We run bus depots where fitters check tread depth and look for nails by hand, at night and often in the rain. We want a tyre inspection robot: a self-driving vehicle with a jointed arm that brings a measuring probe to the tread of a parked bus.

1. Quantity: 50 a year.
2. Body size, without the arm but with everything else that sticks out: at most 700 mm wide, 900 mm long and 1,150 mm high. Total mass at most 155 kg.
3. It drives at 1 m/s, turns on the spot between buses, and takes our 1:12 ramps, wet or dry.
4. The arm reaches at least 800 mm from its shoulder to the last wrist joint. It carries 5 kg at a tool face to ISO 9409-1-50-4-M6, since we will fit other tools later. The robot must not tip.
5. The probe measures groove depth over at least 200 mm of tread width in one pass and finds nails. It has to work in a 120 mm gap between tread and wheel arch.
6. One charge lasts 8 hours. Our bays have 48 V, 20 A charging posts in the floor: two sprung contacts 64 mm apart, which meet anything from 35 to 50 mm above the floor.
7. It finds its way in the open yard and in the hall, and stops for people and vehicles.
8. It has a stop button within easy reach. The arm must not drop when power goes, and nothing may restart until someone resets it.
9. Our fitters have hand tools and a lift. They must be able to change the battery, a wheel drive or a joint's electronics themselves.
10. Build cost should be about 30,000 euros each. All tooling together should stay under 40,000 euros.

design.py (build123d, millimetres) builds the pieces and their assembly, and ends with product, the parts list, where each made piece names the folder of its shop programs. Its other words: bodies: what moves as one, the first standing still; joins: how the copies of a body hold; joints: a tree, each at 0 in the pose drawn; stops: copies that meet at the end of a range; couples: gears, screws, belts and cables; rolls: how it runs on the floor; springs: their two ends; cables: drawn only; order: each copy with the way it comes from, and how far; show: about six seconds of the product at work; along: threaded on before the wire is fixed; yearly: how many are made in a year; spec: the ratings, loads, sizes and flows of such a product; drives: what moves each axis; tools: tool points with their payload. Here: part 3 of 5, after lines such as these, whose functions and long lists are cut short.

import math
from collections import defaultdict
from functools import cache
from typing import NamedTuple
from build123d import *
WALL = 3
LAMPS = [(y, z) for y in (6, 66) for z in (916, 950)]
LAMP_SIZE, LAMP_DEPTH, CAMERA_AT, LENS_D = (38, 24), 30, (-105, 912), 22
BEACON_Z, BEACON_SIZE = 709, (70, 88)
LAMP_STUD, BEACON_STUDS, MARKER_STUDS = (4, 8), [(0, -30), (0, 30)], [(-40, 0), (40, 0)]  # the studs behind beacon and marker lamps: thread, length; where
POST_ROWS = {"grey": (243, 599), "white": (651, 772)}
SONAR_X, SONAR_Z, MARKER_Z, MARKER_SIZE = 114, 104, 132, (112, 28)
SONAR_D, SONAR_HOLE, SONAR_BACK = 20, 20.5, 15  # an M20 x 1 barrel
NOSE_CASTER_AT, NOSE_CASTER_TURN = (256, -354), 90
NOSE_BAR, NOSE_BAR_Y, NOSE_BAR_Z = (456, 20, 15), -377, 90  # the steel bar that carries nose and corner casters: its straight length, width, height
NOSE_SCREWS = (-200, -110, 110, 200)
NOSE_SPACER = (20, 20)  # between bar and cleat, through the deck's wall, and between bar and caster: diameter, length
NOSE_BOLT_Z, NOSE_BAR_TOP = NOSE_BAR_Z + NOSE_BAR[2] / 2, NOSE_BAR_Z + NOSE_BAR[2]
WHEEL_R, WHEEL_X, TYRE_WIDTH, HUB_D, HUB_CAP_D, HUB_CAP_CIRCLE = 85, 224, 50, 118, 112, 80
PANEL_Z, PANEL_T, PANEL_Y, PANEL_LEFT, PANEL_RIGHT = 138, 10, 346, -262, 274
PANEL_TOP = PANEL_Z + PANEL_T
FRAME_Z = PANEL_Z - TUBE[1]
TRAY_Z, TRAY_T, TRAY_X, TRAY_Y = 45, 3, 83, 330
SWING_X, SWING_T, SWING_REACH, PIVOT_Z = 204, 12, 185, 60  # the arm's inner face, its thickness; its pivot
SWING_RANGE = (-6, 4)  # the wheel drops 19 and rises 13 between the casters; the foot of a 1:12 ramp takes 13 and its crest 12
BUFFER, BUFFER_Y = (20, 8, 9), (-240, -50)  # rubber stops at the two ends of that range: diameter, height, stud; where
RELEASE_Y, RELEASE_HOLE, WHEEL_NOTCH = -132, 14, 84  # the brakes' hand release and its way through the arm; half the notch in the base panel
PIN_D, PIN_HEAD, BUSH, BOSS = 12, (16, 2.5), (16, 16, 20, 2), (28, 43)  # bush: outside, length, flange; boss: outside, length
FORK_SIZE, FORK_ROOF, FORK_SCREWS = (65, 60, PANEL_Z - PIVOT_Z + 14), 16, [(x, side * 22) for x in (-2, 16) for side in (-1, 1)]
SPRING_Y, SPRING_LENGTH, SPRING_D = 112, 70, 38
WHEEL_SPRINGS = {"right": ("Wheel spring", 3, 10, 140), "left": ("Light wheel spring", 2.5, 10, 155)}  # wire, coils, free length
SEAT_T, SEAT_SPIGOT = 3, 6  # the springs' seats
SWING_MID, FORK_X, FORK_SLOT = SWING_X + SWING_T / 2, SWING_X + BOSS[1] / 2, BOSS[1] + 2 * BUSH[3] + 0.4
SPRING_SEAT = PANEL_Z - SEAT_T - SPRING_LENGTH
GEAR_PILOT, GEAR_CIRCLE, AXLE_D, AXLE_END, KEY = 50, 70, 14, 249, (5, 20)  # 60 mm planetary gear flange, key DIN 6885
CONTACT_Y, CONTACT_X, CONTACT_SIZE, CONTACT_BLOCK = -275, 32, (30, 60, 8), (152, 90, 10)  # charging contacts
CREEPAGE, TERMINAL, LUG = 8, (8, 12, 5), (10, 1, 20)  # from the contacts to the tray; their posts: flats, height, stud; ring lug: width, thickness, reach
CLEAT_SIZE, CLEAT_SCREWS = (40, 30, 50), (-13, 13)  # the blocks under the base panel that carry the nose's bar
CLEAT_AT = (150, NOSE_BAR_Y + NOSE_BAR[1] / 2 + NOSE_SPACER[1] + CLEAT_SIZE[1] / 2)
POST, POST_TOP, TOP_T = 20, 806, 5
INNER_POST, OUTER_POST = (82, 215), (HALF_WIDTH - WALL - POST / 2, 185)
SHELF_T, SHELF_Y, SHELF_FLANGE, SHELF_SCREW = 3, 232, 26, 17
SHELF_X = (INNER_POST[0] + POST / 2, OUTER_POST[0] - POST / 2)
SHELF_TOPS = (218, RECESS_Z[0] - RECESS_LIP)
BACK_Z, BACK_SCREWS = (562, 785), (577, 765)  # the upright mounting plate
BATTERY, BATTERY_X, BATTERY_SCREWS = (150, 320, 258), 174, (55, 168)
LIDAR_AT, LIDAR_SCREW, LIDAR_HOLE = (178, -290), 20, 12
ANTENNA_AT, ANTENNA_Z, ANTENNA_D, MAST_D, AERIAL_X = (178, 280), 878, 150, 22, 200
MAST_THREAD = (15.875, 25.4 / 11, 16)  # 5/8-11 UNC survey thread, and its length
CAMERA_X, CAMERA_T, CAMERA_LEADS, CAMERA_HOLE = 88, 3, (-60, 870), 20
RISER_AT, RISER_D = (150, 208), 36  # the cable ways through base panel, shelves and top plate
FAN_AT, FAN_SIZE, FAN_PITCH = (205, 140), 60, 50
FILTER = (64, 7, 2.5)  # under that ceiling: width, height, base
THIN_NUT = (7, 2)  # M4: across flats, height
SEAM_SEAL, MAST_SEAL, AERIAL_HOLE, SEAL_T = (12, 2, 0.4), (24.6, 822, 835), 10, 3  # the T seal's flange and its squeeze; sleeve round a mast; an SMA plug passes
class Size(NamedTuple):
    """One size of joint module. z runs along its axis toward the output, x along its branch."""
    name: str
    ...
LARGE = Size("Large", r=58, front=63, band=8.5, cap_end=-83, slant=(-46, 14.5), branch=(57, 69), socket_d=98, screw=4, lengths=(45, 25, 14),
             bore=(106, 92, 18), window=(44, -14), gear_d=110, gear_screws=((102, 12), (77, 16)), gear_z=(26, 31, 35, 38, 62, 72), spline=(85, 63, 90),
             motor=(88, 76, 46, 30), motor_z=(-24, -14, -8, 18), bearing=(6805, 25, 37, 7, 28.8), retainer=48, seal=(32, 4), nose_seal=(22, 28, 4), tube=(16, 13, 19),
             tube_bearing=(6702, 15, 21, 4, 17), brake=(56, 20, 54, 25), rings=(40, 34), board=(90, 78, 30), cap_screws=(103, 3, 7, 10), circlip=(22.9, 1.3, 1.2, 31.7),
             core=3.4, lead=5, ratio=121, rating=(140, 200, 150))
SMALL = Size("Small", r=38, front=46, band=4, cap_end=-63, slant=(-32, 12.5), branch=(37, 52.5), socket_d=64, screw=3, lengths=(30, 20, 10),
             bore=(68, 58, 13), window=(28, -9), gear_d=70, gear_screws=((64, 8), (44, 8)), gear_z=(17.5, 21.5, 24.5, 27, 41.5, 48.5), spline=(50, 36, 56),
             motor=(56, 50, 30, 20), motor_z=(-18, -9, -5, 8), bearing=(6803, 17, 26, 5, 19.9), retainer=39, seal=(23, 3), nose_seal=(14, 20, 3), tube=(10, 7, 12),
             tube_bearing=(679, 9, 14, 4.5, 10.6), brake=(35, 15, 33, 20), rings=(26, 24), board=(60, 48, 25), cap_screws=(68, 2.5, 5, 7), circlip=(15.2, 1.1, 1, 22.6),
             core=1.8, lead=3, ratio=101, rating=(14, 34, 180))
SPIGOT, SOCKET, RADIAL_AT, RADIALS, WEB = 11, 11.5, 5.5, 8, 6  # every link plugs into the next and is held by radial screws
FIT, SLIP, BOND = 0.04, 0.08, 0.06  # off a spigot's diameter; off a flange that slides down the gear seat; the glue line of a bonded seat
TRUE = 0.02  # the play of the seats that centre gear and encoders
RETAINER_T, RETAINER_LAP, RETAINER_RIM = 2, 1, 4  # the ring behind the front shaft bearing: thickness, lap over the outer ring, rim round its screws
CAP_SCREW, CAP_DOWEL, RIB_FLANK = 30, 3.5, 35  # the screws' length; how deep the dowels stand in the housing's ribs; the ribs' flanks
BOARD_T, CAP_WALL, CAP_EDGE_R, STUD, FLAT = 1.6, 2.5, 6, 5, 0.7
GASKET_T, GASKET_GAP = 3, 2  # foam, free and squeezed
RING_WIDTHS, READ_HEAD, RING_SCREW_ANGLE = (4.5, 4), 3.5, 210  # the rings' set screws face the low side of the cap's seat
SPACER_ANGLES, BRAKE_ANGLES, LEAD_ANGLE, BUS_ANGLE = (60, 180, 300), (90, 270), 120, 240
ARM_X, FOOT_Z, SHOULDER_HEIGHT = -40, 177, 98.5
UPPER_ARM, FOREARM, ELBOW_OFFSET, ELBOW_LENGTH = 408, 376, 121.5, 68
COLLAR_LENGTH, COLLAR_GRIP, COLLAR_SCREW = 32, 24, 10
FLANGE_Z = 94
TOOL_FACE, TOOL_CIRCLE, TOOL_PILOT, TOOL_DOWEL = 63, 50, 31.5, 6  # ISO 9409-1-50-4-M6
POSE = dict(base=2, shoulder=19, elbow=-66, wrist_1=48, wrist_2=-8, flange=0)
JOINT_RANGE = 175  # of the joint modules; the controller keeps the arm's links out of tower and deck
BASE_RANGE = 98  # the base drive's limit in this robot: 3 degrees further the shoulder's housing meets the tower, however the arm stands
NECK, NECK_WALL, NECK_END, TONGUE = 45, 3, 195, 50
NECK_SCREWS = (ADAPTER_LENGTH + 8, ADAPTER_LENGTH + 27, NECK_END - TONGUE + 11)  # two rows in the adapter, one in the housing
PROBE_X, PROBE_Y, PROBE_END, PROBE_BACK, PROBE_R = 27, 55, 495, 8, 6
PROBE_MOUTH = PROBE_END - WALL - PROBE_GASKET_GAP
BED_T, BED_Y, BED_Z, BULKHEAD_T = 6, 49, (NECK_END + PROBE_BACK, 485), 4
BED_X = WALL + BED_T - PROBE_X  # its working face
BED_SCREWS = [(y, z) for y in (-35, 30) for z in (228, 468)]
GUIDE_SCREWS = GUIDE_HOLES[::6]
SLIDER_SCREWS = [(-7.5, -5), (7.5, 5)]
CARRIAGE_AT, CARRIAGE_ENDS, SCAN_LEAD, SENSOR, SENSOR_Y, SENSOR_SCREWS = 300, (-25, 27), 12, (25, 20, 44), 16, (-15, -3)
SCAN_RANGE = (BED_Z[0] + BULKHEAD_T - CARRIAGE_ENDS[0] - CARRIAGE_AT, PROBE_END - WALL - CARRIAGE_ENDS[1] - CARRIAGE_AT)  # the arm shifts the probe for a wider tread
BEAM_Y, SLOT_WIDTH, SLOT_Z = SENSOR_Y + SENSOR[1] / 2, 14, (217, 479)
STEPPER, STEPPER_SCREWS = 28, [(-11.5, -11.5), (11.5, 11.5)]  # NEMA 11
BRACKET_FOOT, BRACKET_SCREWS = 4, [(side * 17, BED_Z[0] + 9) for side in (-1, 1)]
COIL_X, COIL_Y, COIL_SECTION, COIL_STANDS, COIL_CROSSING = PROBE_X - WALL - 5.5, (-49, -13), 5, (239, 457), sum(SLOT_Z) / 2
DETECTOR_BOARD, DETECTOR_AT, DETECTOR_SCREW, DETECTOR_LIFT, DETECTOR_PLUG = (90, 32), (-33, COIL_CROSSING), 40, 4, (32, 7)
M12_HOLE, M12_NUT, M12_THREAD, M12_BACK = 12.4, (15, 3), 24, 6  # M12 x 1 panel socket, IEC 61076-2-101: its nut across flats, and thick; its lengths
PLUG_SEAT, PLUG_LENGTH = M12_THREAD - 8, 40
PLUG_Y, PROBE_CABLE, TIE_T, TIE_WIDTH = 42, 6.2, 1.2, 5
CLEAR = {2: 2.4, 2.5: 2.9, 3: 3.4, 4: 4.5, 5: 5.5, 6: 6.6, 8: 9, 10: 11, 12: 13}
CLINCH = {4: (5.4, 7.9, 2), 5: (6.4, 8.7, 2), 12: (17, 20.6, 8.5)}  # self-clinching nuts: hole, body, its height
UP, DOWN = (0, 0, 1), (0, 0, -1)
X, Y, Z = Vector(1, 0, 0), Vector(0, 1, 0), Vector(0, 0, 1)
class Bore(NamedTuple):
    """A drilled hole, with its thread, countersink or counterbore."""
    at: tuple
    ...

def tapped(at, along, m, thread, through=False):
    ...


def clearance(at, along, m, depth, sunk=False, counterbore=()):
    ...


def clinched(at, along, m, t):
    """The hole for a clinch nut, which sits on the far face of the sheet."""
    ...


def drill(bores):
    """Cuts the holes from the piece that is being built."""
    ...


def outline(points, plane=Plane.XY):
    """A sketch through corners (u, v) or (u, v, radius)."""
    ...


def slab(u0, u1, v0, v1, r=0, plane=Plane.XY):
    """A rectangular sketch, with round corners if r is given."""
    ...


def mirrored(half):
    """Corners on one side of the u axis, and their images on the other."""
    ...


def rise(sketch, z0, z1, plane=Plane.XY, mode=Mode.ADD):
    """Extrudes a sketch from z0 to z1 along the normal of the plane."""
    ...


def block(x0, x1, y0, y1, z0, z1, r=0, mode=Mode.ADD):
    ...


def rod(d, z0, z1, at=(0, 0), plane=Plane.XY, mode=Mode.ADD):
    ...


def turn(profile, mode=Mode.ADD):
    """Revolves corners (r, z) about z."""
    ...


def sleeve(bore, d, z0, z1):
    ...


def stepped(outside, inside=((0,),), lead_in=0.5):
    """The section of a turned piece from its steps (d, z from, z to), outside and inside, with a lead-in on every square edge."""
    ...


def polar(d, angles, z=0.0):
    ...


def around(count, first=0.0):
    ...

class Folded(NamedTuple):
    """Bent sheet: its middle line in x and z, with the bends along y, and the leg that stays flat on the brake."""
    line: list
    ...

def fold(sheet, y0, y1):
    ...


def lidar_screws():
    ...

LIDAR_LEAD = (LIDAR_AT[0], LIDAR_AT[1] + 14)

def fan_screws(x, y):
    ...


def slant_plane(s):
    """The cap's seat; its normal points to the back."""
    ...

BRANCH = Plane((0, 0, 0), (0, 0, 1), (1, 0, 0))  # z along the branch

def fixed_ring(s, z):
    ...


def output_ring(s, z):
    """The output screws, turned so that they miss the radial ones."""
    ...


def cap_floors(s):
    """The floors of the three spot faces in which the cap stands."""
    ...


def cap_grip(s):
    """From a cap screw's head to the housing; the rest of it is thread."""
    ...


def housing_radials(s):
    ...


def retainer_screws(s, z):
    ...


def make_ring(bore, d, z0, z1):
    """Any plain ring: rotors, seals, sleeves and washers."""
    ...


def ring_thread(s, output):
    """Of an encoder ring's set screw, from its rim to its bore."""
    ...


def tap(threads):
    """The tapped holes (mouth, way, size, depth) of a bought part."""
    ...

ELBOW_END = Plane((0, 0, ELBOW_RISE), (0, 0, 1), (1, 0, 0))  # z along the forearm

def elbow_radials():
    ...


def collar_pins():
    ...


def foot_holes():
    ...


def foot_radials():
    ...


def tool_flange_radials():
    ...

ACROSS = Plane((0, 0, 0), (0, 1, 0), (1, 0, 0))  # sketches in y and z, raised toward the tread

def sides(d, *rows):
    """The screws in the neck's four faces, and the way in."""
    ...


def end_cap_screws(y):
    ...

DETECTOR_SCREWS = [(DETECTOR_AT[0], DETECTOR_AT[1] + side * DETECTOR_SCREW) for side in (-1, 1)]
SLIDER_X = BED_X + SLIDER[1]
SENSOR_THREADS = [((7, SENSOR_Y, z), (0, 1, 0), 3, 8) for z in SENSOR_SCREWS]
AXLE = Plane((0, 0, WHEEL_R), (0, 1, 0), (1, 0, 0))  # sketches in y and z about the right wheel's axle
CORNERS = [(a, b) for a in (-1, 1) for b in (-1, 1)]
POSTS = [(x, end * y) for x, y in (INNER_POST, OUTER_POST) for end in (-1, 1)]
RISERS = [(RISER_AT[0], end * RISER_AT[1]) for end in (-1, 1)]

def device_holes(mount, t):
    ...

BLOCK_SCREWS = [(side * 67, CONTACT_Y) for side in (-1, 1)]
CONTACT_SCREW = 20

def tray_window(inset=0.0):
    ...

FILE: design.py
GROMMETS = {"Camera grommet": (CAMERA_HOLE, 14, CAMERA_T), "Shelf grommet": (RISER_D, 30, SHELF_T),
            "Panel grommet": (RISER_D, 30, PANEL_T), "Aerial grommet": (AERIAL_HOLE, 3, WALL + 1), "Lidar grommet": (LIDAR_HOLE, 9, SHELF_T)}  # hole, bore, length


def make_grommet(hole, bore, length):
    with BuildPart() as grommet:
        turn(stepped([(hole + 0.6, 0.2 - length, 0), (hole + 4, 0, 2)], [(bore, 0.2 - length, 2)]))
    return grommet.part


def make_edge_guard():
    """Lines one of the tray's cable windows; the wall's outer face is z = 0."""
    with BuildPart() as guard:
        rise(tray_window(-3), 0, 1.5)
        rise(tray_window(0.2), -TRAY_T - 0.5, 0)
        rise(tray_window(1.5), -TRAY_T - 0.5, 1.5, mode=Mode.SUBTRACT)
    return guard.part


def contact_block_holes():
    t = CONTACT_BLOCK[2]
    return [tapped((x, y - CONTACT_Y, t), DOWN, 4, t, True) for x, y in BLOCK_SCREWS] + [tapped((a * CONTACT_X, b * CONTACT_SCREW, t), DOWN, 4, t, True) for a, b in CORNERS]


def make_contact_block():
    """It lies on the tray's floor and carries both contacts in the window, so that their screws point away from the steel."""
    length, width, t = CONTACT_BLOCK
    with BuildPart() as insulator:
        block(-length / 2, length / 2, -width / 2, width / 2, 0, t, 6)
        drill([Bore((side * CONTACT_X, 0, t), DOWN, TERMINAL[0] + 4, t) for side in (-1, 1)] + contact_block_holes())
    return insulator.part


def contact_screws():
    return [clearance((0, end * CONTACT_SCREW, 0), UP, 4, CONTACT_SIZE[2], sunk=True) for end in (-1, 1)]


def contact_holes():
    return contact_screws() + [tapped((0, 0, CONTACT_SIZE[2]), DOWN, 5, CONTACT_SIZE[2], True)]


def make_charging_contact():
    width, length, t = CONTACT_SIZE
    with BuildPart() as contact:
        block(-width / 2, width / 2, -length / 2, length / 2, 0, t, 5)
        chamfer(contact.faces().sort_by(Axis.Z)[0].edges(), 1)  # the posts slide on from the guard
        drill(contact_holes())
    return contact.part


def make_ring_lug():
    """Its barrel points along +y."""
    width, t, reach = LUG
    with BuildPart() as lug:
        rod(width, 0, t)
        block(-3, 3, 0, reach - 8, 0, t)
        rod(5.6, -reach, 9 - reach, (0, 2.8), Plane.XZ)
        rod(5.3, 0, t, mode=Mode.SUBTRACT)
    return lug.part


def cleat_holes():
    _, depth, height = CLEAT_SIZE
    return [clearance((x, 0, PANEL_Z), DOWN, 6, height) for x in CLEAT_SCREWS] + [tapped((0, -depth / 2, NOSE_BOLT_Z), (0, 1, 0), 8, 18)]


def make_nose_cleat():
    width, depth, height = CLEAT_SIZE
    with BuildPart() as cleat:
        block(-width / 2, width / 2, -depth / 2, depth / 2, PANEL_Z - height, PANEL_Z)
        drill(cleat_holes())
    return cleat.part


NOSE_BAR_ENDS = [(side * NOSE_CASTER_AT[0], NOSE_CASTER_AT[1] - NOSE_BAR_Y) for side in (-1, 1)]


def nose_bar_holes():
    _, width, height = NOSE_BAR
    return ([tapped((*end, -height / 2), UP, 8, height, True) for end in NOSE_BAR_ENDS] + [clearance((x, 0, -height / 2), UP, 4, height) for x in NOSE_SCREWS]
            + [clearance((side * CLEAT_AT[0], -width / 2, 0), (0, 1, 0), 8, width) for side in (-1, 1)])


def make_nose_bar():
    """Its ends sweep back round the deck's corners to the casters."""
    length, width, height = NOSE_BAR
    with BuildPart() as bar:
        with BuildSketch():
            with BuildLine():
                FilletPolyline(NOSE_BAR_ENDS[0], (-length / 2, 0), (length / 2, 0), NOSE_BAR_ENDS[1], radius=width)
                offset(amount=width / 2)
            make_face()
        extrude(amount=height / 2, both=True)
        drill(nose_bar_holes())
    return bar.part


ARM_LEDGE, ARM_PIVOT = SPRING_SEAT - SEAT_T - WHEEL_R, (-SWING_REACH, PIVOT_Z - WHEEL_R)


def swing_arm_holes():
    return [clearance(p, DOWN, 5, SWING_T) for p in polar(GEAR_CIRCLE, around(4, 45), SWING_T)] + [tapped((SPRING_Y, ARM_LEDGE, SWING_T / 2), (0, -1, 0), 6, 9)]


def stop_face(end):
    """The two corners of the face that lies flat on a buffer at the lower (0) or upper (1) end of the swing."""
    pivot, corners = Vector(ARM_PIVOT), [Vector(BUFFER_Y[end] + k * (BUFFER[0] / 2 + 5), PANEL_Z - BUFFER[1] - WHEEL_R) for k in (1, -1)]
    return [(*tuple(pivot + (c - pivot).rotate(Axis.Z, -SWING_RANGE[end]))[:2], 3) for c in corners]


def make_swing_arm():
    """Flat, about the axle: a horn and the pivot ahead, the spring's ledge behind."""
    (y, z), half, horn = ARM_PIVOT, SPRING_D / 2 + 3, stop_face(0)
    tail = [(SPRING_Y + half, -39, 5), (SPRING_Y + half, ARM_LEDGE, 1), (SPRING_Y - half - 4, ARM_LEDGE, 5), (42, 35, 12)]
    with BuildPart() as arm:
        rise(outline([(horn[1][0], 22, 6), (y - 12, z - 21, 19), (-40, -39), *tail, *stop_face(1), (RELEASE_Y, 16, 20), (y - 28, 16, 12), *horn]), 0, SWING_T)
        rod(GEAR_PILOT + 0.3, 0, SWING_T, mode=Mode.SUBTRACT)
        rod(BOSS[0] + 0.2, 0, SWING_T, ARM_PIVOT, mode=Mode.SUBTRACT)
        rod(RELEASE_HOLE, 0, SWING_T, (RELEASE_Y, 0), mode=Mode.SUBTRACT)
        drill(swing_arm_holes())
    return arm.part


def boss_bore():
    return Bore((0, 0, BOSS[1]), DOWN, BUSH[0], BOSS[1], ream=True)


def make_pivot_boss():
    """Welded into the swing arm, it sets the two bushes 31 apart against the wheel's tilt."""
    with BuildPart() as boss:
        rod(BOSS[0], 0, BOSS[1])
        drill([boss_bore()])
    return boss.part


def make_pivot_bush():
    d, length, flange, t = BUSH
    with BuildPart() as bush:
        turn(stepped([(d + 0.04, t - length, 0), (flange, 0, t)], [(PIN_D + 0.02, t - length, t)], 0.3))
    return bush.part


FORK_PIN_Z = PIVOT_Z - PANEL_Z


def fork_holes():
    return [clearance((*p, 0), DOWN, 6, FORK_ROOF) for p in FORK_SCREWS]


def fork_bore():
    return Bore((-FORK_SIZE[0] / 2, 0, FORK_PIN_Z), (1, 0, 0), PIN_D, FORK_SIZE[0], ream=True, counterbore=(PIN_HEAD[0] + 0.5, PIN_HEAD[1]))


def make_fork():
    """Screwed to the base panel from below, it carries a swing arm's pivot."""
    width, length, height = FORK_SIZE
    with BuildPart() as fork:
        block(-width / 2, width / 2, -length / 2, length / 2, -height, 0)
        block(-FORK_SLOT / 2, FORK_SLOT / 2, -length, length, -height, -FORK_ROOF, mode=Mode.SUBTRACT)
        drill(fork_holes() + [fork_bore()])
    return fork.part


CLIP_GROOVE = (9, FORK_SIZE[0] - PIN_HEAD[1] + 0.2, 1.15)  # DIN 6799 size 9: diameter, from the head, width
PIN_LENGTH, CENTRE_HOLE = CLIP_GROOVE[1] + 3.4, 2.5


def fork_pin_profile():
    return stepped([(PIN_D - 0.04, -PIN_LENGTH, 0), (PIN_HEAD[0], 0, PIN_HEAD[1])])


def make_fork_pin():
    (d, start, width), tip = CLIP_GROOVE, -PIN_LENGTH
    with BuildPart() as pin:
        turn(fork_pin_profile())
        turn(sleeve(d, PIN_D + 2, -start - width, -start), Mode.SUBTRACT)
        turn([(0, tip), (CENTRE_HOLE * math.tan(math.radians(30)), tip), (0, tip + CENTRE_HOLE)], Mode.SUBTRACT)
    return pin.part


def make_clip():
    with BuildPart() as clip:
        turn(sleeve(CLIP_GROOVE[0], 18.5, 0, 1.1))
        block(-3.8, 3.8, -10, 0, 0, 1.1, mode=Mode.SUBTRACT)
    return clip.part


def make_wheel_spring(side):
    return make_ring(SPRING_D - 2 * WHEEL_SPRINGS[side][1], SPRING_D, 0, SPRING_LENGTH)


def spring_seat_profile():
    top = SEAT_T + SEAT_SPIGOT
    return stepped([(SPRING_D + 1, 0, SEAT_T), (SPRING_D - 2 * WHEEL_SPRINGS["right"][1] - 1, SEAT_T, top)], [(CLEAR[6], 0, top)])


def make_spring_seat():
    with BuildPart() as seat:
        turn(spring_seat_profile())
    return seat.part


def make_buffer():
    d, height, stud = BUFFER
    with BuildPart() as buffer:
        turn([(0, -height), (d / 2, -height, 1), (d / 2, 0), (3, 0), (3, stud), (0, stud)])
    return buffer.part


GEAR_THREADS = [((SWING_X, y, WHEEL_R + z), (-1, 0, 0), 5, 10) for y, z, _ in polar(GEAR_CIRCLE, around(4, 45))]
HUB_X, HUB_WIDTH, HUB_WEB = WHEEL_X + 2, TYRE_WIDTH - 4, 24
KEY_X = HUB_X + 2


def make_wheel_drive():
    """A servo with brake and encoder, lying along the swing arm behind a right-angle planetary gear."""
    along = Plane((SWING_X - 42, 0, WHEEL_R), (1, 0, 0), (0, -1, 0))
    with BuildPart() as drive:
        rise(slab(-31, 31, -31, 31, 6), SWING_X - 12, SWING_X, AXLE)
        rod(GEAR_PILOT, SWING_X, SWING_X + 3, plane=AXLE)
        rise(slab(-30, 30, -30, 30, 4), -30, 45, along)
        rod(56, 45, 62, plane=along)
        rise(slab(-30, 30, -30, 30, 8), 62, 165, along)
        rod(54, 165, 195, plane=along)
        rod(6, SWING_X - 20, WHEEL_X + 8, (RELEASE_Y, 0), AXLE)  # the brake's hand release, reached under the skirt
        rod(11, WHEEL_X + 8, WHEEL_X + 30, (RELEASE_Y, 0), AXLE)
        rod(17.1, SWING_X - 30, SWING_X + 3, plane=AXLE, mode=Mode.SUBTRACT)
        rod(36.2, SWING_X - 24.1, SWING_X - 5.9, plane=AXLE, mode=Mode.SUBTRACT)
        tap(GEAR_THREADS)
    return drive.part


AXLE_THREAD = [((AXLE_END, 0, WHEEL_R), (-1, 0, 0), 5, 12)]


def make_wheel_axle():
    with BuildPart() as axle:
        rod(17, SWING_X - 29.9, HUB_X, plane=AXLE)
        rod(36, SWING_X - 24, SWING_X - 6, plane=AXLE)
        rod(AXLE_D - 0.02, HUB_X, AXLE_END, plane=AXLE)
        block(KEY_X, KEY_X + KEY[1], AXLE_D / 2 - 3, AXLE_D, WHEEL_R - KEY[0] / 2, WHEEL_R + KEY[0] / 2, mode=Mode.SUBTRACT)
        tap(AXLE_THREAD)
    return axle.part


def make_key():
    with BuildPart() as key:
        block(KEY_X, KEY_X + KEY[1], AXLE_D / 2 - 3, AXLE_D / 2 - 3 + KEY[0], WHEEL_R - KEY[0] / 2 + 0.01, WHEEL_R + KEY[0] / 2 - 0.01)
    return key.part


KEYWAY_TO = AXLE_D / 2 + 2.3

def hub_profile():
    return stepped([(HUB_D - BOND, 0, HUB_WIDTH)], [(AXLE_D, 0, HUB_WEB), (HUB_CAP_CIRCLE - 14, HUB_WEB, HUB_WIDTH)], 0.8)


def hub_threads():
    return [tapped(p, DOWN, 4, 8) for p in polar(HUB_CAP_CIRCLE, around(4, 20), HUB_WIDTH)]


def make_wheel_hub():
    with BuildPart() as hub:
        turn(hub_profile())
        block(0, KEYWAY_TO, -KEY[0] / 2, KEY[0] / 2, 0, HUB_WEB, mode=Mode.SUBTRACT)
        drill(hub_threads())
    return hub.part


def make_hub_cap():
    with BuildPart() as cap:
        turn(sleeve(14, HUB_CAP_D, 0, 2))
        drill([clearance((*b.at[:2], 2), DOWN, 4, 2) for b in hub_threads()])
    return cap.part


def make_tyre():
    with BuildPart() as tyre:
        turn([(HUB_D / 2, 0), (WHEEL_R, 0, 11), (WHEEL_R, TYRE_WIDTH, 11), (HUB_D / 2, TYRE_WIDTH)])
        for z, first, lean in ((9, 0, 25), (TYRE_WIDTH - 9, 10, -25)):
            with Locations((0, 0, z)):
                with PolarLocations(WHEEL_R, 18, first):
                    Box(6, 2.5, 24, rotation=(lean, 0, 0), mode=Mode.SUBTRACT)
    return tyre.part


class Caster(NamedTuple):
    """A stem caster, about its swivel, trailing toward +y, with the floor at z = 0."""
    name: str
    r: float
    width: float
    trail: float
    top: float
    head: float
    hexagon: float
    stem: tuple
    grams: tuple


MAIN_CASTER = Caster("Caster", 37.5, 30, 26, FRAME_Z, 46, 8, (12, 40), (178, 130, 150))
NOSE_CASTER = Caster("Nose caster", 25, 18, 17, NOSE_BAR_Z - NOSE_SPACER[1], 28, 4, (8, 35), (38, 55, 40))


def make_caster_stem(c):
    neck = 2 * c.r + 8
    with BuildPart() as stem:
        rod(c.head, neck, c.top - c.hexagon)
        with BuildSketch(Plane.XY.offset(c.top - c.hexagon)):
            RegularPolygon(c.stem[0] * 0.75 + 0.5, 6, major_radius=False)
        extrude(amount=c.hexagon)
        rod(c.stem[0], c.top, c.top + c.stem[1])
        rod(10.1, neck, neck + 3, mode=Mode.SUBTRACT)
        rod(18.2, neck + 2.9, neck + 6.1, mode=Mode.SUBTRACT)
    return stem.part


def make_caster_fork(c):
    roof, out = 2 * c.r + 4, c.width / 2 + 4
    with BuildPart() as fork:
        rod(max(c.head, 2 * out + 2), roof, roof + 3.9)
        rod(10, roof, roof + 8)
        rod(18, roof + 7, roof + 10)
        leg = outline([(-9, roof + 2), (11, roof + 2), (c.trail + 9, c.r - 7, 7), (c.trail - 9, c.r - 9, 7)])
        for side in (-1, 1):
            rise(leg, *sorted((side * (out - 3), side * out)), Plane.YZ)
        rod(8, -out - 2, out + 2, (c.trail, c.r), Plane.YZ)
        for side in (-1, 1):
            rod(13, *sorted((side * out, side * (out + 4))), (c.trail, c.r), Plane.YZ)
            if c is NOSE_CASTER:
                rod(2 * c.r - 8, *sorted((side * (out - 3), side * (out - 2))), (c.trail, c.r), Plane.YZ)  # thread guard
    return fork.part


def make_caster_wheel(c):
    half, dish = c.width / 2, c.width / 2 - 3
    with BuildPart() as wheel:
        turn(mirrored([(4.05, half + 0.8), (8, half + 0.8), (8, dish), (c.r - 11, dish), (c.r - 9, half), (c.r, half, 5)]))
        if c is MAIN_CASTER:
            with PolarLocations(c.r / 2 - 1.5, 6):
                Cylinder(6, c.width, mode=Mode.SUBTRACT)  # windows between its spokes
    return wheel.part


# ================================================================ tower frame and electrics
def post_holes(outer):
    """About the post's own axis, at the robot's heights."""
    face = (POST / 2 if outer else -POST / 2, 0)
    holes = [tapped((0, 0, PANEL_TOP), UP, 8, 17), tapped((0, 0, POST_TOP), DOWN, 8, 18)]
    holes += [clearance((*face, top - SHELF_SCREW), (-1 if outer else 1, 0, 0), 5, POST, sunk=True) for top in SHELF_TOPS]
    return holes + [tapped((POST / 2, 0, z), (-1, 0, 0), 5, 11) for z in (POST_ROWS["grey"] + POST_ROWS["white"] if outer else BACK_SCREWS)]


def make_post(outer):
    with BuildPart() as post:
        block(-POST / 2, POST / 2, -POST / 2, POST / 2, PANEL_TOP, POST_TOP)
        drill(post_holes(outer))
    return post.part


def shelf_sheet(top):
    left, right, z = SHELF_X[0] + SHELF_T / 2, SHELF_X[1] - SHELF_T / 2, top - SHELF_T / 2
    return Folded([(left, top - SHELF_FLANGE), (left, z), (right, z), (right, top - SHELF_FLANGE)], SHELF_T, 1)


def flange_holes(top):
    return [clinched((x, end * y, top - SHELF_SCREW), (way, 0, 0), 5, SHELF_T) for x, y, way in ((SHELF_X[0], INNER_POST[1], 1), (SHELF_X[1], OUTER_POST[1], -1)) for end in (-1, 1)]


BATTERY_FEET = [(BATTERY_X + a * BATTERY_SCREWS[0], b * BATTERY_SCREWS[1]) for a, b in CORNERS]
FAN_SCREWS = fan_screws(*FAN_AT)


def battery_shelf_holes():
    return flange_holes(SHELF_TOPS[0]) + [clinched((*p, SHELF_TOPS[0]), DOWN, 5, SHELF_T) for p in BATTERY_FEET]


def shelf(top):
    fold(shelf_sheet(top), -SHELF_Y, SHELF_Y)
    for at in RISERS:
        rod(RISER_D, top - SHELF_T, top, at, mode=Mode.SUBTRACT)


def make_battery_shelf():
    with BuildPart() as plate:
        shelf(SHELF_TOPS[0])
        drill(battery_shelf_holes())
    return plate.part


def upper_shelf_holes():
    return flange_holes(SHELF_TOPS[1]) + device_holes("shelf", SHELF_T) + [clinched((*p, SHELF_TOPS[1]), DOWN, 4, SHELF_T) for p in FAN_SCREWS]


def make_upper_shelf():
    """Its tongue carries the lidar."""
    top, (x, y) = SHELF_TOPS[1], LIDAR_AT
    with BuildPart() as plate:
        shelf(top)
        rise(outline([(x - 45, -SHELF_Y), (x - 45, y - 32, 10), (x + 45, y - 32, 10), (x + 45, -SHELF_Y)]), top - SHELF_T, top)
        drill([Bore((*FAN_AT, top), DOWN, FAN_SIZE - 6, SHELF_T), Bore((*LIDAR_LEAD, top), DOWN, LIDAR_HOLE, SHELF_T)] + [clearance((*p, top), DOWN, 3, SHELF_T) for p in lidar_screws()])
        drill(upper_shelf_holes())
    return plate.part


def back_plate_holes():
    return [b._replace(at=(b.at[1], b.at[2], SHELF_T), along=DOWN) for b in device_holes("back", SHELF_T)]


def make_back_plate():
    """Flat, with y and z of the robot as its x and y."""
    with BuildPart() as plate:
        block(-INNER_POST[1] - POST / 2, INNER_POST[1] + POST / 2, *BACK_Z, 0, SHELF_T, 5)
        drill([clearance((end * INNER_POST[1], z, SHELF_T), DOWN, 5, SHELF_T) for end in (-1, 1) for z in BACK_SCREWS] + back_plate_holes())
    return plate.part


DECK_TOP = POST_TOP + TOP_T
CAMERA_FEET = [(CAMERA_X + 28, y) for y in (-95, 40)]


def top_plate_holes():
    return [tapped(p, DOWN, 4, TOP_T, True) for p in [b.at for b in device_holes("top", TOP_T)] + [(*foot, DECK_TOP) for foot in CAMERA_FEET]]


def make_top_plate():
    (x, y), inner, outer = ANTENNA_AT, INNER_POST[0] - POST / 2, OUTER_POST[0] + POST / 2 - 1
    half = [(outer - 8, OUTER_POST[1] - 11, 2), (outer, OUTER_POST[1] - 11, 2), (outer, SHELF_Y, 5), (x + 14, SHELF_Y + 10, 8), (x + 14, y + 16, 8), (x - 26, y + 16, 8),
            (x - 26, SHELF_Y + 10, 8), (inner, SHELF_Y, 5)]
    with BuildPart() as plate:
        rise(outline(mirrored(half)), POST_TOP, DECK_TOP)
        rod(RISER_D, POST_TOP, DECK_TOP, (x, 0), mode=Mode.SUBTRACT)
        drill([clearance((*p, DECK_TOP), DOWN, 8, TOP_T) for p in POSTS + [(x, -y), (x, y)]] + top_plate_holes())
    return plate.part


CAMERA_BRACKET = Folded([(CAMERA_X + CAMERA_T / 2, 965), (CAMERA_X + CAMERA_T / 2, DECK_TOP + CAMERA_T / 2), (CAMERA_X + 40, DECK_TOP + CAMERA_T / 2)], CAMERA_T)
CAMERA_THREADS = [((0, 0, k * 10), (-1, 0, 0), 3, 7) for k in (-1, 1)]
LAMP_THREAD = [((0, 0, 0), (-1, 0, 0), 3, 7)]


def make_camera_bracket():
    with BuildPart() as bracket:
        fold(CAMERA_BRACKET, -125, 90)
        drill([clearance((CAMERA_X, y, z), (1, 0, 0), 3, CAMERA_T) for y, z in LAMPS + [(CAMERA_AT[0], CAMERA_AT[1] + at[2]) for at, *_ in CAMERA_THREADS]])
        drill([clearance((*p, DECK_TOP), UP, 4, CAMERA_T) for p in CAMERA_FEET] + [Bore((CAMERA_X, *CAMERA_LEADS), (1, 0, 0), CAMERA_HOLE, CAMERA_T)])
    return bracket.part


def make_lamp():
    with BuildPart() as lamp:
        rise(slab(-LAMP_SIZE[0] / 2, LAMP_SIZE[0] / 2, -LAMP_SIZE[1] / 2, LAMP_SIZE[1] / 2, 7), -LAMP_DEPTH, 0, Plane.YZ)
        fillet(lamp.faces().sort_by(Axis.X)[0].edges(), 1.5)
        tap(LAMP_THREAD)
    return lamp.part


def make_camera():
    with BuildPart() as camera:
        rise(slab(-15, 15, -15, 15, 2), -14, 0, Plane.YZ)
        rod(LENS_D, -27, -14, plane=Plane.YZ)
        rod(LENS_D - 5, -27, -26, plane=Plane.YZ, mode=Mode.SUBTRACT)
        tap(CAMERA_THREADS)
    return camera.part


def make_battery():
    (depth, length, height), reach = BATTERY, BATTERY_SCREWS[1] + 6
    with BuildPart() as battery:
        block(-depth / 2, depth / 2, -length / 2, length / 2, 0, height, 5)
        block(-depth / 2 + 6, depth / 2 - 6, -reach, reach, 0, 3)
        rise(outline(mirrored([(depth / 2, 64), (depth / 2 + 23, 64, 8)])), 34, 46)  # a low handle to draw it out by
        block(depth / 2, depth / 2 + 17, -56, 56, 34, 46, mode=Mode.SUBTRACT)
        for end in (-1, 1):  # lifting grips
            block(-45, 45, *sorted((end * (length / 2 - 22), end * length / 2)), height - 34, height - 10, mode=Mode.SUBTRACT)
        block(-45, -5, length / 2, length / 2 + 12, height - 60, height - 35)  # keyed socket: power, charge and enable
        drill([clearance((x - BATTERY_X, y, 3), DOWN, 5, 3) for x, y in BATTERY_FEET])
    return battery.part


def make_fan():
    with BuildPart() as fan:
        block(-FAN_SIZE / 2, FAN_SIZE / 2, -FAN_SIZE / 2, FAN_SIZE / 2, 0, 15, 4)
        rod(FAN_SIZE - 4, 0, 15, mode=Mode.SUBTRACT)
        rod(24, 0, 14)
        with Locations((0, 0, 7)):
            with PolarLocations(FAN_SIZE / 3, 7):
                Box(18, 10, 1.2, rotation=(35, 0, 0))
        for d in (33, 44):
            turn(sleeve(d, d + 3, 13.5, 15))  # guard
        for half in ((FAN_SIZE / 2, 1), (1, FAN_SIZE / 2)):
            block(-half[0], half[0], -half[1], half[1], 13.5, 15)
        drill([clearance((*p, 15), DOWN, 4, 15) for p in fan_screws(0, 0)])
    return fan.part


def make_air_filter():
    """The face that lies on the ceiling is z = 0; its mat lies behind the snap-on grille and isn't drawn"""
    width, height, base = FILTER
    with BuildPart() as guard:
        block(-width / 2, width / 2, -width / 2, width / 2, -height, 0, 4)
        with BuildSketch():
            with GridLocations(6, 0, 9, 1):
                Rectangle(4, width)
            Circle(FAN_SIZE / 2 - 3, mode=Mode.INTERSECT)
        extrude(amount=-height, mode=Mode.SUBTRACT)
        with BuildSketch(Plane.XY.offset(-height)):
            with Locations(*fan_screws(0, 0)):
                RegularPolygon(THIN_NUT[0] / 2 + 0.2, 6, major_radius=False)
        extrude(amount=height - base, mode=Mode.SUBTRACT)
        drill([clearance((*p, 0), DOWN, 4, base) for p in fan_screws(0, 0)])
    return guard.part


LIDAR_THREADS = [((x - LIDAR_AT[0], y - LIDAR_AT[1], 0), UP, 3, 7) for x, y in lidar_screws()]
LIDAR_RING = (55, 67)


def make_lidar():
    with BuildPart() as lidar:
        block(-30, 30, -30, 30, 0, 25, 5)
        turn([(0, 25), (24, 25), (22, LIDAR_RING[0]), (22, LIDAR_RING[1]), (27, LIDAR_RING[1]), (27, 75, 3), (0, 75)])
        for x, y, _ in polar(50, (65, 115)):  # the pillars in its blind sector
            rod(6, 25, LIDAR_RING[0], (x, y))
        tap(LIDAR_THREADS)
    return lidar.part


def make_lidar_ring():
    with BuildPart() as ring:
        turn([(22, LIDAR_RING[0]), (29, LIDAR_RING[0], 2), (29, LIDAR_RING[1], 2), (22, LIDAR_RING[1])])
    return ring.part


MAST_HEIGHT, MAST_RELIEF = ANTENNA_Z - DECK_TOP, (12.6, 4)


def mast_profile():
    return stepped([(MAST_D, 0, MAST_HEIGHT), (MAST_THREAD[0], MAST_HEIGHT, MAST_HEIGHT + MAST_THREAD[2])], lead_in=1.2)


def mast_thread():
    return tapped((0, 0, 0), UP, 8, 18)


def make_mast():
    with BuildPart() as mast:
        turn(mast_profile())
        turn(sleeve(MAST_RELIEF[0], MAST_D, MAST_HEIGHT, MAST_HEIGHT + MAST_RELIEF[1]), Mode.SUBTRACT)
        drill([mast_thread()])
    return mast.part


ANTENNA_THREAD, AERIAL_STUB = [((0, 0, 0), UP, MAST_THREAD[0], MAST_THREAD[2] + 2)], 18


def make_antenna():
    r = ANTENNA_D / 2
    with BuildPart() as antenna:
        with BuildSketch(Plane.XZ):
            with BuildLine():
                Polyline((0, 62), (0, 0), (24, 0), (34, 6), (46, 25), (r - 3, 33), (r, 35), (r, 38), (r - 4, 40))
                RadiusArc((r - 4, 40), (0, 62), -126)
            make_face()
        revolve(axis=Axis.Z)
        rod(11, -AERIAL_STUB, 1, (AERIAL_X - ANTENNA_AT[0], 0))  # TNC socket with the lead's plug
        tap(ANTENNA_THREAD)
    return antenna.part


def make_sonar():
    with BuildPart() as sonar:
        turn([(0, -SONAR_BACK), (SONAR_D / 2, -SONAR_BACK), (SONAR_D / 2, 0), (SONAR_D / 2 + 1.5, 0), (SONAR_D / 2 + 0.5, 1.5), (7.5, 1.5), (7.5, 1), (0, 1)])
    return sonar.part


def make_marker_lamp():
    with BuildPart() as lamp:
        block(-MARKER_SIZE[0] / 2, MARKER_SIZE[0] / 2, -MARKER_SIZE[1] / 2, MARKER_SIZE[1] / 2, 0, 2.5, 2)
        rod(9, -8, 0)
        for at in MARKER_STUDS:
            rod(LAMP_STUD[0], -LAMP_STUD[1], 0, at)
    return lamp.part


def make_beacon():
    width, height = BEACON_SIZE
    with BuildPart() as beacon:
        block(-width / 2, width / 2, -height / 2, height / 2, 0, 5, 5)
        block(3 - width / 2, width / 2 - 3, 3 - height / 2, height / 2 - 3, 3, 5, 2, Mode.SUBTRACT)
        with Locations((0, 0, 3)):
            with GridLocations(15.5, 16, 4, 5):
                Cone(6.5, 3, 2, align=(Align.CENTER, Align.CENTER, Align.MIN))
        rod(11, -9, 0)
        for at in BEACON_STUDS:
            rod(LAMP_STUD[0], -LAMP_STUD[1], 0, at)
    return beacon.part


def make_control(thread, head, height, behind):
    """A button, switch or socket that a ring nut holds in a panel; the panel's face is z = 0."""
    with BuildPart() as control:
        turn([(0, -behind), (thread / 2 - 1, -behind), (thread / 2 - 1, -12), (thread / 2, -12), (thread / 2, 0), (thread / 2 + 2.5, 0), (thread / 2 + 2.5, 3),
              (thread / 2 - 2, 3), (thread / 2 - 2, height / 2), (head / 2, height / 2), (head / 2, height, min(4, height / 3)), (0, height)])
    return control.part


# ================================================================ standard screws
def make_screw(standard, d, length):
    r, cap = d / 2, {2.5: 4.5, 3: 5.5, 4: 7, 5: 8.5, 6: 10, 8: 13}.get(d, 0) / 2
    head = {"ISO4762": [(cap, 0), (cap, d), (0, d)],
            "ISO7380": [(0.95 * d, 0), (0.95 * d, 0.1 * d), (0.8 * d, 0.3 * d), (0.4 * d, 0.55 * d), (0, 0.55 * d)],
            "TAPPING": [(0.95 * d, 0), (0.95 * d, 0.48 * d), (0.62 * d, 0.83 * d), (0, 0.83 * d)],
            "ISO10642": [(1.12 * d, 0), (0, 0)], "ISO4026": [(0, 0)]}[standard]
    with BuildPart() as screw:
        turn([(0, -length), (r - 0.12 * d, -length), (r, 0.12 * d - length), (r, -0.62 * d if standard == "ISO10642" else 0), *head])
        top = head[-1][1]
        with BuildSketch(Plane.XY.offset(top)):
            RegularPolygon(0.25 * d if standard == "ISO4026" else 0.32 * d, 6, major_radius=False)
        extrude(amount=-0.4 * d, mode=Mode.SUBTRACT)
    return screw.part


def make_nut(thread, flats, height):
    with BuildPart() as nut:
        with BuildSketch():
            RegularPolygon(flats / 2, 6, major_radius=False)
            Circle(thread / 2, mode=Mode.SUBTRACT)
        extrude(amount=height)
    return nut.part


def make_clinch_nut(m):
    hole, body, height = CLINCH[m]
    with BuildPart() as nut:
        turn(stepped([(hole, -0.9, 0), (body, 0, height)], [(m, -0.9, height)], 0.1))
    return nut.part


def make_dowel(d, length):
    with BuildPart() as dowel:
        turn(stepped([(d, 0, length)]))
    return dowel.part


def make_panel_socket():
    """Fitted from behind; the face of its flange is z = 0."""
    with BuildPart() as socket_body:
        turn(stepped([(10, -M12_BACK, -2), (16, -2, 0), (12, 0, M12_THREAD)], lead_in=0.3))
    return socket_body.part


PLUG_THREAD = [((0, 0, 0), UP, 12, M12_THREAD - PLUG_SEAT)]


def make_cable_plug():
    with BuildPart() as plug_body:
        turn([(0, 0), (7.5, 0), (7.5, 11), (6.5, 11), (6.5, 13), (7, 13), (7, 26), (4.5, PLUG_LENGTH), (0, PLUG_LENGTH)])
        tap(PLUG_THREAD)
    return plug_body.part


# ================================================================ where everything goes, and in which order
# Screws in metal are set with medium threadlocker.
PLACES, BODIES, JOINS, JOINTS, COUPLES, DRIVES = defaultdict(list), defaultdict(list, chassis=[]), [], [], [], []
STANDARDS = {"Cap": "ISO4762", "Sunk": "ISO10642", "Button": "ISO7380", "Set": "ISO4026", "Tapping": "TAPPING"}
WORLD = Location()


def point(frame, *p):
    return (frame * Pos(*p)).position


def heading(frame, way):
    return point(frame, *way) - frame.position


def listed(vector):
    return [round(v, 4) for v in vector]


def place(piece, where=WORLD, body="chassis"):
    """Adds a copy of the piece and gives its name."""
    PLACES[piece].append(where.location if isinstance(where, Plane) else where)
    BODIES[body].append(name := f"{piece}-{len(PLACES[piece])}")
    return name


def put(names, way=Z, travel=60):
    return [{"put": [names] if isinstance(names, str) else list(names), "from": listed(way), "travel": travel}]


def group(name, steps, way=Z, travel=150):
    return [{"group": name, "steps": steps}, *put("@" + name, way, travel)]


def join(how, first, *others):
    JOINS.extend([first, other, how] for other in others)


def screws(piece, seats, frame=WORLD, body="chassis"):
    """Places a screw at each (seat, way in) and gives the steps that drive them, one for each direction."""
    ways = defaultdict(list)
    for at, way, *_ in seats:
        ways[tuple(listed(-heading(frame, way)))].append(place(piece, frame * Plane(at, z_dir=-Vector(way)).location, body))
    return [step for way, names in ways.items() for step in put(names, way, float(piece.rpartition("x")[2]) + 4)]


def clinch(sheet, holes, frame=WORLD, body="chassis"):
    """Presses a nut into each of the holes, from the far face of the sheet, and gives the steps."""
    ways = defaultdict(list)
    for b in holes:
        way, m = Vector(b.along).normalized(), next(m for m, sizes in CLINCH.items() if sizes[0] == b.d)
        nut = place(f"Clinch nut M{m}", frame * Plane(Vector(b.at) + way * b.depth, z_dir=way).location, body)
        ways[tuple(listed(heading(frame, way)))].append(nut)
        join("press", sheet, nut)
    return [step for way, names in ways.items() for step in put(names, way, 8)]


def grommets(sheet, piece, points, way=Z):
    names = [place(piece, Plane(p, z_dir=way)) for p in points]
    join("press", sheet, *names)
    return put(names, way, 15)


def seats(points, way, z=None):
    return [((*p[:2], z) if z is not None else tuple(p), tuple(way)) for p in points]


def on(planes, lift=0):
    return [(tuple(p.offset(lift).origin), tuple(-p.z_dir)) for p in planes]


def connectors(planes, wall, body="chassis"):
    """Panel sockets whose flanges lie on the planes: the steps that fit them, their nuts beyond the wall, and the cables' plugs."""
    way = planes[0].z_dir
    return [put([place(piece, plane.offset(z), body) for plane in planes], way * sense, 30)
            for piece, z, sense in (("Panel socket", 0, -1), ("Socket nut", wall, 1), ("Cable plug", PLUG_SEAT, 1))]


def hinge(name, parent, child, at, axis, **more):
    JOINTS.append({"name": name, "type": "hinge", "on": parent, "moves": child, "at": listed(at), "axis": listed(axis), **more})


# ---------------------------------------------------------------- arm
def next_housing(s):
    """The next module, whose branch takes this one's output flange."""
    return Plane((0, 0, s.seam + s.branch[1]), (0, 0, -1), (1, 0, 0)).location


FLIP = Rot(0, 180, 0)
OUT_1 = Pos(ARM_X, 0, FOOT_Z + SHOULDER_HEIGHT) * FLIP
HOUSING_1 = OUT_1 * Rot(0, 0, -POSE["base"])
OUT_2 = HOUSING_1 * next_housing(LARGE).inverse()
HOUSING_2 = OUT_2 * Rot(0, 0, 180 + POSE["shoulder"])
HOUSING_3 = HOUSING_2 * Pos(UPPER_ARM, 0, 0) * Rot(0, 0, 180)
OUT_3 = HOUSING_3 * Rot(0, 0, 180 + POSE["elbow"])
HOUSING_4 = OUT_3 * Pos(FOREARM, 0, ELBOW_OFFSET) * FLIP
OUT_4 = HOUSING_4 * Rot(0, 0, 180 - POSE["wrist_1"])
HOUSING_5 = OUT_4 * next_housing(SMALL)
OUT_5 = HOUSING_5 * Rot(0, 0, 180 + POSE["wrist_2"])
HOUSING_6 = OUT_5 * next_housing(SMALL)
OUT_6 = HOUSING_6 * Rot(0, 0, POSE["flange"])
TOOL = OUT_6 * Pos(0, 0, FLANGE_Z)
UPPER_TIES = [HOUSING_2 * Plane((x, 0, 0), (0, -0.5, 0.87), X).location for x in (150, 290)]
FORE_TIES = [OUT_3 * Plane((x, 0, ELBOW_OFFSET), (0, -1, 0), X).location for x in (130, 280)]
FLANGE_TIE = TOOL * Pos(0, 0, -29) * Rot(0, 0, 200)


class Axle(NamedTuple):
    """One axis of the arm: its module, the links that carry housing and output, and its sense along the module's z."""
    name: str
    size: Size
    housing: Location
    output: Location
    link: str
    driven: str
    sense: int
    housing_moves: bool = False
    limit: float = JOINT_RANGE


AXES = [Axle("base", LARGE, HOUSING_1, OUT_1, "shoulder link", "chassis", -1, True, BASE_RANGE), Axle("shoulder", LARGE, HOUSING_2, OUT_2, "upper arm", "shoulder link", 1, True),
        Axle("elbow", LARGE, HOUSING_3, OUT_3, "upper arm", "forearm", 1), Axle("wrist_1", SMALL, HOUSING_4, OUT_4, "forearm", "wrist link 1", -1),
        Axle("wrist_2", SMALL, HOUSING_5, OUT_5, "wrist link 1", "wrist link 2", 1), Axle("flange", SMALL, HOUSING_6, OUT_6, "wrist link 2", "tool", 1)]


def joint_module(axis):
    """Builds one module on the bench: the drive from the front, then brake, encoders, board and cap from the back.

    The front bearing goes into the warm adapter; a sleeve on its inner ring then presses both onto the shaft, before the seal is fitted.
    The gear's flanges and the retainer's screws are laid in sealant, the wave generator goes on warm, and each encoder ring is set to its head on a 0.5 feeler.
    With cable bush and output ring off, flange and centre tube draw out forward and bare the gear's screws.
    """
    s, frame, spin = axis.size, axis.housing, axis.name + " rotor"
    fixed = lambda piece, at=WORLD: place(f"{s.name} {piece}", frame * at, axis.link)
    clocked = frame * Rot(0, 0, RING_SCREW_ANGLE)
    turning = lambda piece, at=WORLD: place(f"{s.name} {piece}", clocked * Rot(0, 0, 180) * at, spin)
    driven = lambda piece, at=WORLD: place(f"{s.name} {piece}", axis.output * at, axis.driven)
    ahead, back = heading(frame, UP), heading(frame, DOWN)
    races = [(fixed("bearing outer ring", Pos(0, 0, z)), turning("bearing inner ring", Pos(0, 0, z))) for z in s.bearing_z]
    housing, casing, stator, adapter, seal, spring = map(fixed, ("housing", "motor casing", "stator", "adapter plate", "shaft seal", "wave spring"))
    retainer = fixed("bearing retainer", Pos(0, 0, s.bearing_z[1] - RETAINER_T))
    shaft, rotor, cam, circlip, disc = map(turning, ("motor shaft", "rotor", "wave generator", "circlip", "brake disc"))
    spline, race, flange, tube, band = map(driven, ("circular spline", "output bearing inner ring", "output flange", "centre tube", "seam band"))
    nose_seal, bush, rear = driven("nose seal"), driven("cable bush"), Pos(0, 0, s.shaft_z[0])
    steady = turning("tube bearing outer ring", rear), driven("tube bearing inner ring", rear)
    fast_ring, slow_ring = place(f"{s.name} motor encoder ring", clocked, spin), place(f"{s.name} output encoder ring", clocked, axis.driven)
    flexspline, bearing, brake, cap = map(fixed, ("flexspline", "output bearing outer ring", "brake", "cap"))
    board_frame = Pos(0, 0, s.board_z) * Rot(180, 0, 0)
    board = fixed("drive board", board_frame)
    heads = [place("Encoder read head", frame * at, axis.link) for at in (Pos(s.heads[0], 0, s.board_z), board_frame * Rot(0, 0, 90) * Pos(s.heads[1], 0, BOARD_T))]
    spacers = [place(f"Spacer M3x{s.board[2]}", frame * Pos(p) * FLIP, axis.link) for p in polar(s.board[1], SPACER_ANGLES, s.motor_z[0])]
    join("glue", casing, stator)
    join("press", adapter, races[1][0])  # the front bearing locates the shaft; the rear one floats on its wave spring
    join("glue", shaft, rotor)  # the brake's disc only slides on its flat, and comes off with the brake
    join("press", shaft, cam, steady[0], *(inner for _, inner in races))
    join("snap", shaft, circlip)
    join("press", adapter, seal)
    join("press", flange, nose_seal, band)
    join("glue", tube, flange)
    join("press", tube, bush)
    join("solder", board, *heads)

    parent, child = (axis.driven, axis.link) if axis.housing_moves else (axis.link, axis.driven)
    hinge(axis.name, parent, child, frame.position, ahead * axis.sense, range=[end * axis.limit - POSE[axis.name] for end in (-1, 1)])
    hinge(spin, axis.link, spin, frame.position, ahead)
    COUPLES.append({"follows": spin, "drive": axis.name, "ratio": s.ratio * axis.sense * (-1 if axis.housing_moves else 1),
                    "between": [cam, flexspline if axis.housing_moves else spline], "unit": True})
    DRIVES.append({"joint": axis.name, "by": [stator, rotor], **dict(zip(("rated", "peak", "speed"), s.rating)), "brake": True})

    m = f"M{s.screw}"
    ring_screw = lambda output, r, body: screws("Set screw M2x4", [((r + 4, 0, ring_thread(s, output)[0][2]), -X)], clocked, body)
    front = [*put(adapter), *put(races[1], back, 20), *put(retainer, back, 20),
             *screws("Cap screw M2.5x8", seats(retainer_screws(s, s.bearing_z[1] + WEB), DOWN), frame, axis.link)]
    return [*put(housing),
            *group(axis.name + " motor", put(casing) + put(stator, ahead) + put(spring, ahead), ahead),
            *group(axis.name + " shaft", put(shaft) + put(steady, back, 30) + put(rotor, back, 100) + put(races[0], back)
                   + group(axis.name + " adapter", front, ahead, 80) + put(seal, ahead), ahead, 160),
            *put([flexspline, bearing, race, spline, cam], ahead), *put(circlip, ahead, 20),
            *screws(f"Cap screw {m}x{s.lengths[0]}", seats(fixed_ring(s, s.gear_z[4]), DOWN), frame, axis.link),
            *group(axis.name + " output", put(flange) + put(nose_seal, back, 20) + put(tube, back, 20), ahead, 160),
            *screws(f"Cap screw {m}x{s.lengths[1]}", seats(output_ring(s, s.gear_z[5] + WEB), DOWN), axis.output, axis.driven),
            *put(band, ahead, 30), *put([brake, disc], back),
            *screws(f"Cap screw M3x{s.brake[3]}", seats(polar(s.brake[2], BRAKE_ANGLES, s.motor_z[0] - s.brake[1]), UP), frame, axis.link),
            *put(fast_ring, back, 40), *ring_screw(False, (s.bearing[1] - BOND) / 2, spin), *put(spacers, back),
            *group(axis.name + " board", put(board) + put(heads[0], ahead, 10) + put(heads[1], back, 10), back, 40),
            *screws("Cap screw M3x8", seats(polar(s.board[1], SPACER_ANGLES, s.board_z - BOARD_T), UP), frame, axis.link),
            *put(slow_ring, back, 20), *ring_screw(True, (s.tube_bearing[1] - TRUE / 2) / 2, axis.driven), *put(bush, back, 10),
            *put(fixed("cap gasket", slant_plane(s).location * Pos(0, 0, (GASKET_GAP - GASKET_T) / 2)), back), *put(cap, back),
            *screws(f"Cap screw M{s.cap_screws[1]}x{CAP_SCREW}", [((x, y, z - cap_grip(s)), UP) for x, y, z in cap_floors(s)], frame, axis.link)]


def radial(s, holes, frame, body):
    return screws(f"Sunk screw M{s.screw}x{s.lengths[2]}", holes, frame, body)


def arm():
    """From the foot outward; every link plugs into the one before."""
    modules = [joint_module(axis) for axis in AXES]
    branch = [radial(a.size, housing_radials(a.size), a.housing, a.link) for a in AXES]
    foot, elbow = Pos(ARM_X, 0, FOOT_Z), OUT_3 * Pos(0, 0, LARGE.seam)
    ends = [frame * BRANCH.location * Pos(0, 0, LARGE.branch[1]) for frame in (HOUSING_2, HOUSING_3)]
    collars = [place("Collar", end, "upper arm") for end in ends]
    tube = place("Upper arm tube", ends[0] * Pos(0, 0, COLLAR_LENGTH - COLLAR_GRIP), "upper arm")
    join("glue", tube, *collars)
    upper = put(tube) + [step for collar, end in zip(collars, ends) for step in put(collar, heading(end, DOWN), 40)
                         + screws("Set screw M4x10", [(Vector(at) + Vector(way) * 1.8, way) for at, way in collar_pins()], end, "upper arm")]
    up, out = heading(HOUSING_2, X), heading(OUT_3, X)
    elbow_screws = elbow_radials()
    flange, sealing_cap = (place(piece, OUT_6, "tool") for piece in ("Tool flange", "Sealing cap"))
    join("press", flange, sealing_cap)
    return [*group("arm base", put(place("Foot", foot)) + group("base module", modules[0], Z, 40) + radial(LARGE, foot_radials(), foot, "chassis"), Z, 40),
            *screws("Cap screw M8x30", foot_holes(), foot),
            *group("shoulder module", modules[1], heading(HOUSING_1, X), 40), *branch[0],
            *group("upper arm link", upper, up, 40), *branch[1],
            *group("elbow module", modules[2], up, 40), *branch[2],
            *put(place("Elbow", elbow, "forearm"), heading(OUT_3, UP), 20), *radial(LARGE, elbow_screws[:RADIALS], elbow, "forearm"),
            *put(place("Forearm tube", elbow * ELBOW_END.location * Pos(0, 0, ELBOW_LENGTH), "forearm"), out, 30), *radial(SMALL, elbow_screws[RADIALS:], elbow, "forearm"),
            *group("wrist 1 module", modules[3], out, 30), *branch[3],
            *group("wrist 2 module", modules[4], heading(OUT_4, UP), 30), *branch[4],
            *group("wrist 3 module", modules[5], heading(OUT_5, UP), 30), *branch[5],
            *put(flange, heading(TOOL, UP), 30), *radial(SMALL, tool_flange_radials(), OUT_6, "tool"), *put(sealing_cap, heading(TOOL, UP), 15)]

def probe():
    """The scanner is built and wired on the bench, with coil, board and sockets, and slides into the housing as one."""
    fixed = lambda piece, at=WORLD: place(piece, TOOL * at, "tool")
    slide = TOOL * Pos(0, 0, CARRIAGE_AT)
    along, down, side = (heading(TOOL, way) for way in (Z, X, Y))
    fasten = lambda piece, where: screws(piece, where, TOOL, "tool")
    slider, carriage, sensor, nut = (place(piece, slide, "carriage") for piece in ("Guide block", "Carriage", "Laser sensor", "Lead nut"))
    housing, motor, coil, screw = fixed("Probe housing"), fixed("Scan motor"), fixed("Detector coil"), place("Lead screw", TOOL, "lead screw")
    window = fixed("Probe window", Plane((PROBE_X - WALL - 2, BEAM_Y, 0), Y, X).location)
    neck, flange_dowel = fixed("Probe neck"), fixed("Dowel 6x12", Pos(TOOL_CIRCLE / 2, 0, -7))
    gasket = fixed("Probe gasket", Pos(0, 0, PROBE_MOUTH))
    join("glue", housing, window, neck, gasket)
    join("glue", carriage, nut)
    join("press", "Tool flange-1", flange_dowel)  # m6 in H7 is only a transition fit; the adapter keeps the pin in
    JOINTS.append({"name": "scan", "type": "slide", "on": "tool", "moves": "carriage", "at": listed(slide.position), "axis": listed(along), "range": list(SCAN_RANGE)})
    hinge("lead screw", "tool", "lead screw", slide.position, along)
    COUPLES.append({"follows": "lead screw", "drive": "scan", "ratio": -360 / SCAN_LEAD, "between": [screw, nut], "unit": True})
    DRIVES.append({"joint": "scan", "by": [motor, screw], "rated": 12, "peak": 18, "speed": 150})
    board_x = BED_X + DETECTOR_LIFT
    bed, stands = fixed("Probe bed", ACROSS.offset(BED_X - BED_T).location), [fixed("Coil stand", Pos(0, 0, z)) for z in COIL_STANDS]
    for stand in stands:
        join("glue", stand, bed, coil)
    wall_z = BED_Z[0] + BULKHEAD_T
    sockets, nuts, plugs = connectors([Plane(TOOL * Pos(0, k * PLUG_Y, wall_z) * FLIP) for k in (-1, 1)], wall_z - NECK_END, "tool")
    drive = [*put(fixed("Motor bracket")), *put([motor, screw], -along, 330), *fasten("Cap screw M2.5x8", seats(STEPPER_SCREWS, DOWN, wall_z)), *sockets]
    scanner = [*put(bed), *put([fixed("Guide rail"), slider], down, 20), *fasten("Cap screw M3x8", [((BED_X + 3, 0, z), -X) for z in GUIDE_SCREWS]),
               *group("scan drive", drive, down, 30), *fasten("Cap screw M3x8", [((BED_X + BRACKET_FOOT, *p), -X) for p in BRACKET_SCREWS]),
               *group("sensor carriage", put(carriage) + put(nut, along, 20) + put(sensor, side, 20)
                      + screws("Cap screw M3x10", [((at[0], SENSOR_Y - 4.5, at[2]), Y) for at, *_ in SENSOR_THREADS], slide, "carriage"), along, 260),
               *screws("Cap screw M3x6", [((SLIDER_X + 3.5, y, z), -X) for y, z in SLIDER_SCREWS], slide, "carriage"),
               *put([fixed("Board standoff", Plane((BED_X, *p), z_dir=X).location) for p in DETECTOR_SCREWS], down, 12),
               *put(fixed("Detector board", Plane((board_x, *DETECTOR_AT), Z, X).location), down, 40),
               *fasten("Cap screw M3x10", [((board_x + BOARD_T, y, z), -X) for y, z in DETECTOR_SCREWS]), *put(stands, down, 15), *put(coil, down, 15)]
    head = [*put(housing), *put(neck, -along, 60), *fasten("Tapping screw 4.2x13", sides(NECK, NECK_SCREWS[2])), *put(window, along, 300),
            *group("scanner", scanner, along, 340), *nuts, *fasten("Button screw M4x8", [((-PROBE_X, y, z), X) for y, z in BED_SCREWS]),
            *put(gasket, along, 20), *put(fixed("Probe end cap"), along, 20), *fasten("Tapping screw 2.9x9.5", end_cap_screws(PROBE_Y))]
    return [*put(flange_dowel, along, 15), *put(fixed("Probe adapter"), along, 20), *fasten("Cap screw M6x20", seats(polar(TOOL_CIRCLE, around(4, 45), 10), DOWN)),
            *group("probe head", head, along, 60), *fasten("Button screw M4x12", sides(NECK, *NECK_SCREWS[:2])), *plugs]


def cable_ties():
    ties = []
    for piece, tube, body, frames in (("Upper arm tie", "Upper arm tube-1", "upper arm", UPPER_TIES), ("Forearm tie", "Forearm tube-1", "forearm", FORE_TIES),
                                      ("Flange tie", "Tool flange-1", "tool", [FLANGE_TIE])):
        ties += [place(piece, frame, body) for frame in frames]
        join("tie", tube, *ties[-len(frames):])  # ratchet ties, drawn without their heads
    return [{"put": ties, "in_place": "tied"}]


# ---------------------------------------------------------------- chassis
SIDES = {"right": 1, "left": -1}
STOPS, SPRINGS, ROLLING = [], [], []
